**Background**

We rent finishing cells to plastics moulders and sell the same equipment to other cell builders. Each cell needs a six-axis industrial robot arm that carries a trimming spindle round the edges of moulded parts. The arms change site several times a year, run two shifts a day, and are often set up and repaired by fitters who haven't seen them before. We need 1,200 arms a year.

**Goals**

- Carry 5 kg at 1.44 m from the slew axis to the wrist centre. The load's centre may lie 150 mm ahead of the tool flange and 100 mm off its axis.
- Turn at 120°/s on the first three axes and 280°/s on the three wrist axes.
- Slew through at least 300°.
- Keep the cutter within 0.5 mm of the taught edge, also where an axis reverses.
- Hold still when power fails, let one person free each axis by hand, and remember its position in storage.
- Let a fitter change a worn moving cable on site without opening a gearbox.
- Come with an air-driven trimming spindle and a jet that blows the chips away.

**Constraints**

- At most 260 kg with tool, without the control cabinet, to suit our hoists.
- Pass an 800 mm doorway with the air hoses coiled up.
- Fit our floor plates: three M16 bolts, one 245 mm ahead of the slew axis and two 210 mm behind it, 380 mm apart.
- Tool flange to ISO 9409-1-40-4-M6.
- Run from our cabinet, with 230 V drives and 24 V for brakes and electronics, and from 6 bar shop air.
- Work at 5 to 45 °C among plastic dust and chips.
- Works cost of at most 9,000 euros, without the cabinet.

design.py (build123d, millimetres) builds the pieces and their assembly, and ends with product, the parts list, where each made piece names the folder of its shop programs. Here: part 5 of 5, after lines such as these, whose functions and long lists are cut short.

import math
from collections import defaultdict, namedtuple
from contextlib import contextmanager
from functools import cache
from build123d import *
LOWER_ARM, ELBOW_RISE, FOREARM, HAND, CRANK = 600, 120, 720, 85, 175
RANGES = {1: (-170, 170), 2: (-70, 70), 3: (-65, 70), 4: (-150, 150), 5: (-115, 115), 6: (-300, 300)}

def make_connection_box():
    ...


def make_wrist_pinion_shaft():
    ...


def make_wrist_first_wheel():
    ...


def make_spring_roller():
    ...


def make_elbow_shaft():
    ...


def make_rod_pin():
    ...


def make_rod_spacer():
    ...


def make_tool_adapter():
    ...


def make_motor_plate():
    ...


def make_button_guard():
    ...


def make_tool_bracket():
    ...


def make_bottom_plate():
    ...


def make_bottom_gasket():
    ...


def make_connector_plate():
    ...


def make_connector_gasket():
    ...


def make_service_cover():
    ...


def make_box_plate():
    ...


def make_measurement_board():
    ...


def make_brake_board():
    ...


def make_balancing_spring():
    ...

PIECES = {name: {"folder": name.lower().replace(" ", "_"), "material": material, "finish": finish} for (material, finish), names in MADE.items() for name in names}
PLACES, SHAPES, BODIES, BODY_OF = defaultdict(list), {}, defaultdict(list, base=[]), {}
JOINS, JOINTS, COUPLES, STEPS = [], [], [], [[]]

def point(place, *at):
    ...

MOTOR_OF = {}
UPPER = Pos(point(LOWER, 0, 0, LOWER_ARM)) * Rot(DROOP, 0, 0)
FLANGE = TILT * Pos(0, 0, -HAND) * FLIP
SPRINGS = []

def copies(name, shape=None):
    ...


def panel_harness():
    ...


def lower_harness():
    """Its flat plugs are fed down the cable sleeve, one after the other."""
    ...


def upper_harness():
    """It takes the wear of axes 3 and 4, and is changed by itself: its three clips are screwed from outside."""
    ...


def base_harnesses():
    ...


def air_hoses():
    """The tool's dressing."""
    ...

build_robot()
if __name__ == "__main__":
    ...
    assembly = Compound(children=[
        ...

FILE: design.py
        *copies("Wrist pinion shaft", make_wrist_pinion_shaft()),  # Wrist pinion shaft
        *copies("Wrist first wheel", make_wrist_first_wheel()),  # Wrist first wheel
        *copies("Motor plate", make_motor_plate()),  # Motor plate
        *copies("Box plate", make_box_plate()),  # Box plate
        *copies("Elbow shaft", make_elbow_shaft()),  # Elbow shaft
        *copies("Rod pin", make_rod_pin()),  # Rod pin
        *copies("Rod spacer", make_rod_spacer()),  # Rod spacer
        *copies("Spring roller", make_spring_roller()),  # Spring roller
        *copies("Balancing spring", make_balancing_spring()),  # Balancing spring
        *copies("Service cover", make_service_cover()),  # Service cover
        *copies("Connection box", make_connection_box()),  # Connection box
        *copies("Bottom plate", make_bottom_plate()),  # Bottom plate
        *copies("Measurement board", make_measurement_board()),  # Measurement board
        *copies("Bottom gasket", make_bottom_gasket()),  # Bottom gasket
        *copies("Connector gasket", make_connector_gasket()),  # Connector gasket
        *copies("Connector plate", make_connector_plate()),  # Connector plate
        *copies("Button guard", make_button_guard()),  # Button guard
        *copies("Brake board", make_brake_board()),  # Brake board
        *copies("Tool adapter", make_tool_adapter()),  # Tool adapter
        *copies("Tool bracket", make_tool_bracket()),  # Tool bracket
        *copies("Air regulator"),  # Air regulator
        *copies("Air spindle motor"),  # Air spindle motor
        *copies("Air spindle rotor"),  # Air spindle rotor
        *copies("Battery"),  # Battery
        *copies("Bearing 32006 inner ring"),  # Bearing 32006 inner ring
        *copies("Bearing 32006 outer ring"),  # Bearing 32006 outer ring
        *copies("Bearing 32914 inner ring"),  # Bearing 32914 inner ring
        *copies("Bearing 32914 outer ring"),  # Bearing 32914 outer ring
        *copies("Bearing 6001 inner ring"),  # Bearing 6001 inner ring
        *copies("Bearing 6001 outer ring"),  # Bearing 6001 outer ring
        *copies("Bearing 61808 inner ring"),  # Bearing 61808 inner ring
        *copies("Bearing 61808 outer ring"),  # Bearing 61808 outer ring
        *copies("Bearing 61816 inner ring"),  # Bearing 61816 inner ring
        *copies("Bearing 61816 outer ring"),  # Bearing 61816 outer ring
        *copies("Bearing 6201 inner ring"),  # Bearing 6201 inner ring
        *copies("Bearing 6201 outer ring"),  # Bearing 6201 outer ring
        *copies("Bearing 6201-2RS inner ring"),  # Bearing 6201-2RS inner ring
        *copies("Bearing 6201-2RS outer ring"),  # Bearing 6201-2RS outer ring
        *copies("Bearing 6204 inner ring"),  # Bearing 6204 inner ring
        *copies("Bearing 6204 outer ring"),  # Bearing 6204 outer ring
        *copies("Bearing 6204-2RS inner ring"),  # Bearing 6204-2RS inner ring
        *copies("Bearing 6204-2RS outer ring"),  # Bearing 6204-2RS outer ring
        *copies("Bearing 6900 inner ring"),  # Bearing 6900 inner ring
        *copies("Bearing 6900 outer ring"),  # Bearing 6900 outer ring
        *copies("Bearing 6901 inner ring"),  # Bearing 6901 inner ring
        *copies("Bearing 6901 outer ring"),  # Bearing 6901 outer ring
        *copies("Bearing 7002 inner ring"),  # Bearing 7002 inner ring
        *copies("Bearing 7002 outer ring"),  # Bearing 7002 outer ring
        *copies("Bearing 71818 inner ring"),  # Bearing 71818 inner ring
        *copies("Bearing 71818 outer ring"),  # Bearing 71818 outer ring
        *copies("Bearing 71819 inner ring"),  # Bearing 71819 inner ring
        *copies("Bearing 71819 outer ring"),  # Bearing 71819 outer ring
        *copies("Bearing GE20 inner ring"),  # Bearing GE20 inner ring
        *copies("Bearing GE20 outer ring"),  # Bearing GE20 outer ring
        *copies("Blow nozzle"),  # Blow nozzle
        *copies("Jet tube"),  # Jet tube
        *copies("Button cap"),  # Button cap
        *copies("Button screw M6x12"),  # Button screw M6x12
        *copies("Button screw M6x16"),  # Button screw M6x16
        *copies("Cable clip 10"),  # Cable clip 10
        *copies("Cable clip 13"),  # Cable clip 13
        *copies("Cable clip 17"),  # Cable clip 17
        *copies("Cable gland"),  # Cable gland
        *copies("Cheek cap"),  # Cheek cap
        *copies("Circlip 12"),  # Circlip 12
        *copies("Circlip 35"),  # Circlip 35
        *copies("Clinch nut M5"),  # Clinch nut M5
        *copies("Cross needle bearing"),  # Cross needle bearing
        *copies("Cross needle bearing needles"),  # Cross needle bearing needles
        *copies("Damper sleeve"),  # Damper sleeve
        *copies("Dowel 5x12"),  # Dowel 5x12
        *copies("Dowel 6x12"),  # Dowel 6x12
        *copies("Dowel 8x20"),  # Dowel 8x20
        *copies("Dowel 8x50"),  # Dowel 8x50
        *copies("Drain spout"),  # Drain spout
        *copies("Earth screw"),  # Earth screw
        *copies("Grease plug"),  # Grease plug
        *copies("Hardened dowel 10x40"),  # Hardened dowel 10x40
        *copies("Hardened dowel 10x50"),  # Hardened dowel 10x50
        *copies("Hardened dowel 6x20"),  # Hardened dowel 6x20
        *copies("Hardened dowel 8x20"),  # Hardened dowel 8x20
        *copies("Key 3x3x14"),  # Key 3x3x14
        *copies("Key 3x3x20"),  # Key 3x3x20
        *copies("Key 3x3x8"),  # Key 3x3x8
        *copies("Key 4x4x10"),  # Key 4x4x10
        *copies("Key 5x5x12"),  # Key 5x5x12
        *copies("Key 5x5x20"),  # Key 5x5x20
        *copies("Key 6x4x25"),  # Key 6x4x25
        *copies("Key 6x6x32"),  # Key 6x6x32
        *copies("Key 8x7x16"),  # Key 8x7x16
        *copies("Large washer M5"),  # Large washer M5
        *copies("Large washer M6"),  # Large washer M6
        *copies("Lip seal 100x120x12"),  # Lip seal 100x120x12
        *copies("Lip seal 110x130x12"),  # Lip seal 110x130x12
        *copies("Lip seal 130x160x12"),  # Lip seal 130x160x12
        *copies("Lip seal 25x32x4"),  # Lip seal 25x32x4
        *copies("Lip seal 60x80x8"),  # Lip seal 60x80x8
        *copies("Lip seal 70x90x7"),  # Lip seal 70x90x7
        *copies("Main bearing inner ring"),  # Main bearing inner ring
        *copies("Main bearing outer ring"),  # Main bearing outer ring
        *copies("Main motor"),  # Main motor
        *copies("Main motor rotor"),  # Main motor rotor
        *copies("Needle bearing"),  # Needle bearing
        *copies("Needle bearing needles"),  # Needle bearing needles
        *copies("Nilos ring"),  # Nilos ring
        *copies("O-ring 20x2"),  # O-ring 20x2
        *copies("O-ring 91x2"),  # O-ring 91x2
        *copies("O-ring 96x2"),  # O-ring 96x2
        *copies("Oil plug"),  # Oil plug
        *copies("Power socket"),  # Power socket
        *copies("Roll motor"),  # Roll motor
        *copies("Roll motor rotor"),  # Roll motor rotor
        *copies("Rubber buffer"),  # Rubber buffer
        *copies("Screw M10x140"),  # Screw M10x140
        *copies("Screw M10x150"),  # Screw M10x150
        *copies("Screw M3x10"),  # Screw M3x10
        *copies("Screw M3x25"),  # Screw M3x25
        *copies("Screw M3x6"),  # Screw M3x6
        *copies("Screw M4x10"),  # Screw M4x10
        *copies("Screw M4x12"),  # Screw M4x12
        *copies("Screw M4x8"),  # Screw M4x8
        *copies("Screw M5x10"),  # Screw M5x10
        *copies("Screw M5x16"),  # Screw M5x16
        *copies("Screw M5x20"),  # Screw M5x20
        *copies("Screw M5x25"),  # Screw M5x25
        *copies("Screw M5x35"),  # Screw M5x35
        *copies("Screw M5x45"),  # Screw M5x45
        *copies("Screw M5x8"),  # Screw M5x8
        *copies("Screw M6x16"),  # Screw M6x16
        *copies("Screw M6x18"),  # Screw M6x18
        *copies("Screw M6x20"),  # Screw M6x20
        *copies("Screw M8x20"),  # Screw M8x20
        *copies("Screw M8x22"),  # Screw M8x22
        *copies("Screw M8x25"),  # Screw M8x25
        *copies("Screw M8x30"),  # Screw M8x30
        *copies("Screw M8x40"),  # Screw M8x40
        *copies("Screw M8x60"),  # Screw M8x60
        *copies("Sealing ring 10"),  # Sealing ring 10
        *copies("Sealing ring 16"),  # Sealing ring 16
        *copies("Sealing ring 6"),  # Sealing ring 6
        *copies("Set screw M10x10"),  # Set screw M10x10
        *copies("Set screw M4x6"),  # Set screw M4x6
        *copies("Set screw M6x10"),  # Set screw M6x10
        *copies("Set screw M6x6"),  # Set screw M6x6
        *copies("Shim 12x18"),  # Shim 12x18
        *copies("Shim 15x21"),  # Shim 15x21
        *copies("Shim 30x42"),  # Shim 30x42
        *copies("Shim 6x12"),  # Shim 6x12
        *copies("Short earth screw"),  # Short earth screw
        *copies("Signal socket"),  # Signal socket
        *copies("Standoff M3x14"),  # Standoff M3x14
        *copies("Thick washer M6"),  # Thick washer M6
        *copies("Thin nut M6"),  # Thin nut M6
        *copies("Thin nut M16"),  # Thin nut M16
        *copies("Washer M16"),  # Washer M16
        *copies("Wrist motor"),  # Wrist motor
        *copies("Wrist motor rotor"),  # Wrist motor rotor
    ])

    def drive(axis, rated, peak, speed, **words):
        return {"joint": f"axis {axis}", "by": list(MOTOR_OF[axis][:2]), "rated": rated, "peak": peak, "speed": speed, "brake": True, **words}

    product = {
        "name": "Six-axis industrial robot arm with parallel rod",
        "yearly": 1200,
        "pieces": PIECES,
        "bodies": BODIES,
        "joins": JOINS,
        "joints": JOINTS,
        "loops": [{"between": ["rod", "upper arm"], "at": point(UPPER, 0, CRANK, 0), "axis": [1, 0, 0]}],
        "couples": COUPLES,
        "springs": SPRINGS,
        # The controller holds the wrist below what its motors give, to spare the bevel teeth.
        "drives": [*(drive(axis, 430, 900, 120) for axis in (1, 2, 3)), drive(4, 60, 120, 280), drive(5, 25, 45, 280), drive(6, 8, 15, 280, **{"with": "axis 5"}),
                   {"joint": "spindle", "by": ["Air spindle motor-1", "Air spindle rotor-1"], "rated": 0.15, "peak": 0.3, "speed": 150000}],
        "tools": [{"on": "Tool flange-1", "at": point(FLANGE), "payload_kg": 5}],
        # Supplies. All but the battery come fused from the controller's cabinet, whose stop button drops the drive contactors and the release line:
        #   six drives, 3 x 230 V: 3 A (7 A peak) for motors 1 to 3, 1.4 A (3 A) for motor 4, 1 A (2 A) for 5 and 6; power socket 1 to 18, harnesses Panel, Lower and Upper, 600 V motor plugs
        #   brakes, 24 V, 2.2 A: power socket 27 to 29, brake board J1 (a diode, a transistor and a button each), harnesses Panel, Lower and Upper
        #   the six thermistors in series: power socket 25 and 26, harnesses Panel, Lower and Upper
        #   earth: from the power socket's leading contact to a splice, and from there to each motor, lower arm, base, bottom plate and connector plate, harnesses Panel, Lower and Upper
        #   measurement board, 24 V, 0.4 A, and RS-422: signal socket, harness Serial link; it excites and reads the resolvers from J1 and J2, harnesses Lower and Upper
        #   resolver pulses and turn counters while the power is off, 3.6 V: battery, harness Battery leads
        "harnesses": [panel_harness(), lower_harness(), upper_harness(), *base_harnesses(), *air_hoses()],
        "order": STEPS[0],
        "show": [
            {"move": {"axis 1": -35, "axis 2": 50, "axis 3": 12, "axis 5": 12}, "seconds": 1.5},
            {"move": {"axis 1": 35, "axis 6": 20, "spindle": 3600}, "seconds": 1.5},
            {"move": {"axis 2": 35, "axis 3": 25, "axis 4": 80, "axis 5": -60, "axis 6": -80, "spindle": 7200}, "seconds": 1.5},
            {"move": {"axis 1": -20, "axis 2": 20, "axis 3": -25, "axis 4": -75, "axis 5": 50, "axis 6": 90}, "seconds": 1.5},
            {"move": {f"axis {axis}": 0 for axis in RANGES}, "seconds": 1.5},
        ],
        "stands": False,
        "mounted": ["Base-1"],
        "spec": {"grams": 226000, "volts": 230, "mates": [["Tool flange-1", "PCD 40"]]},
    }
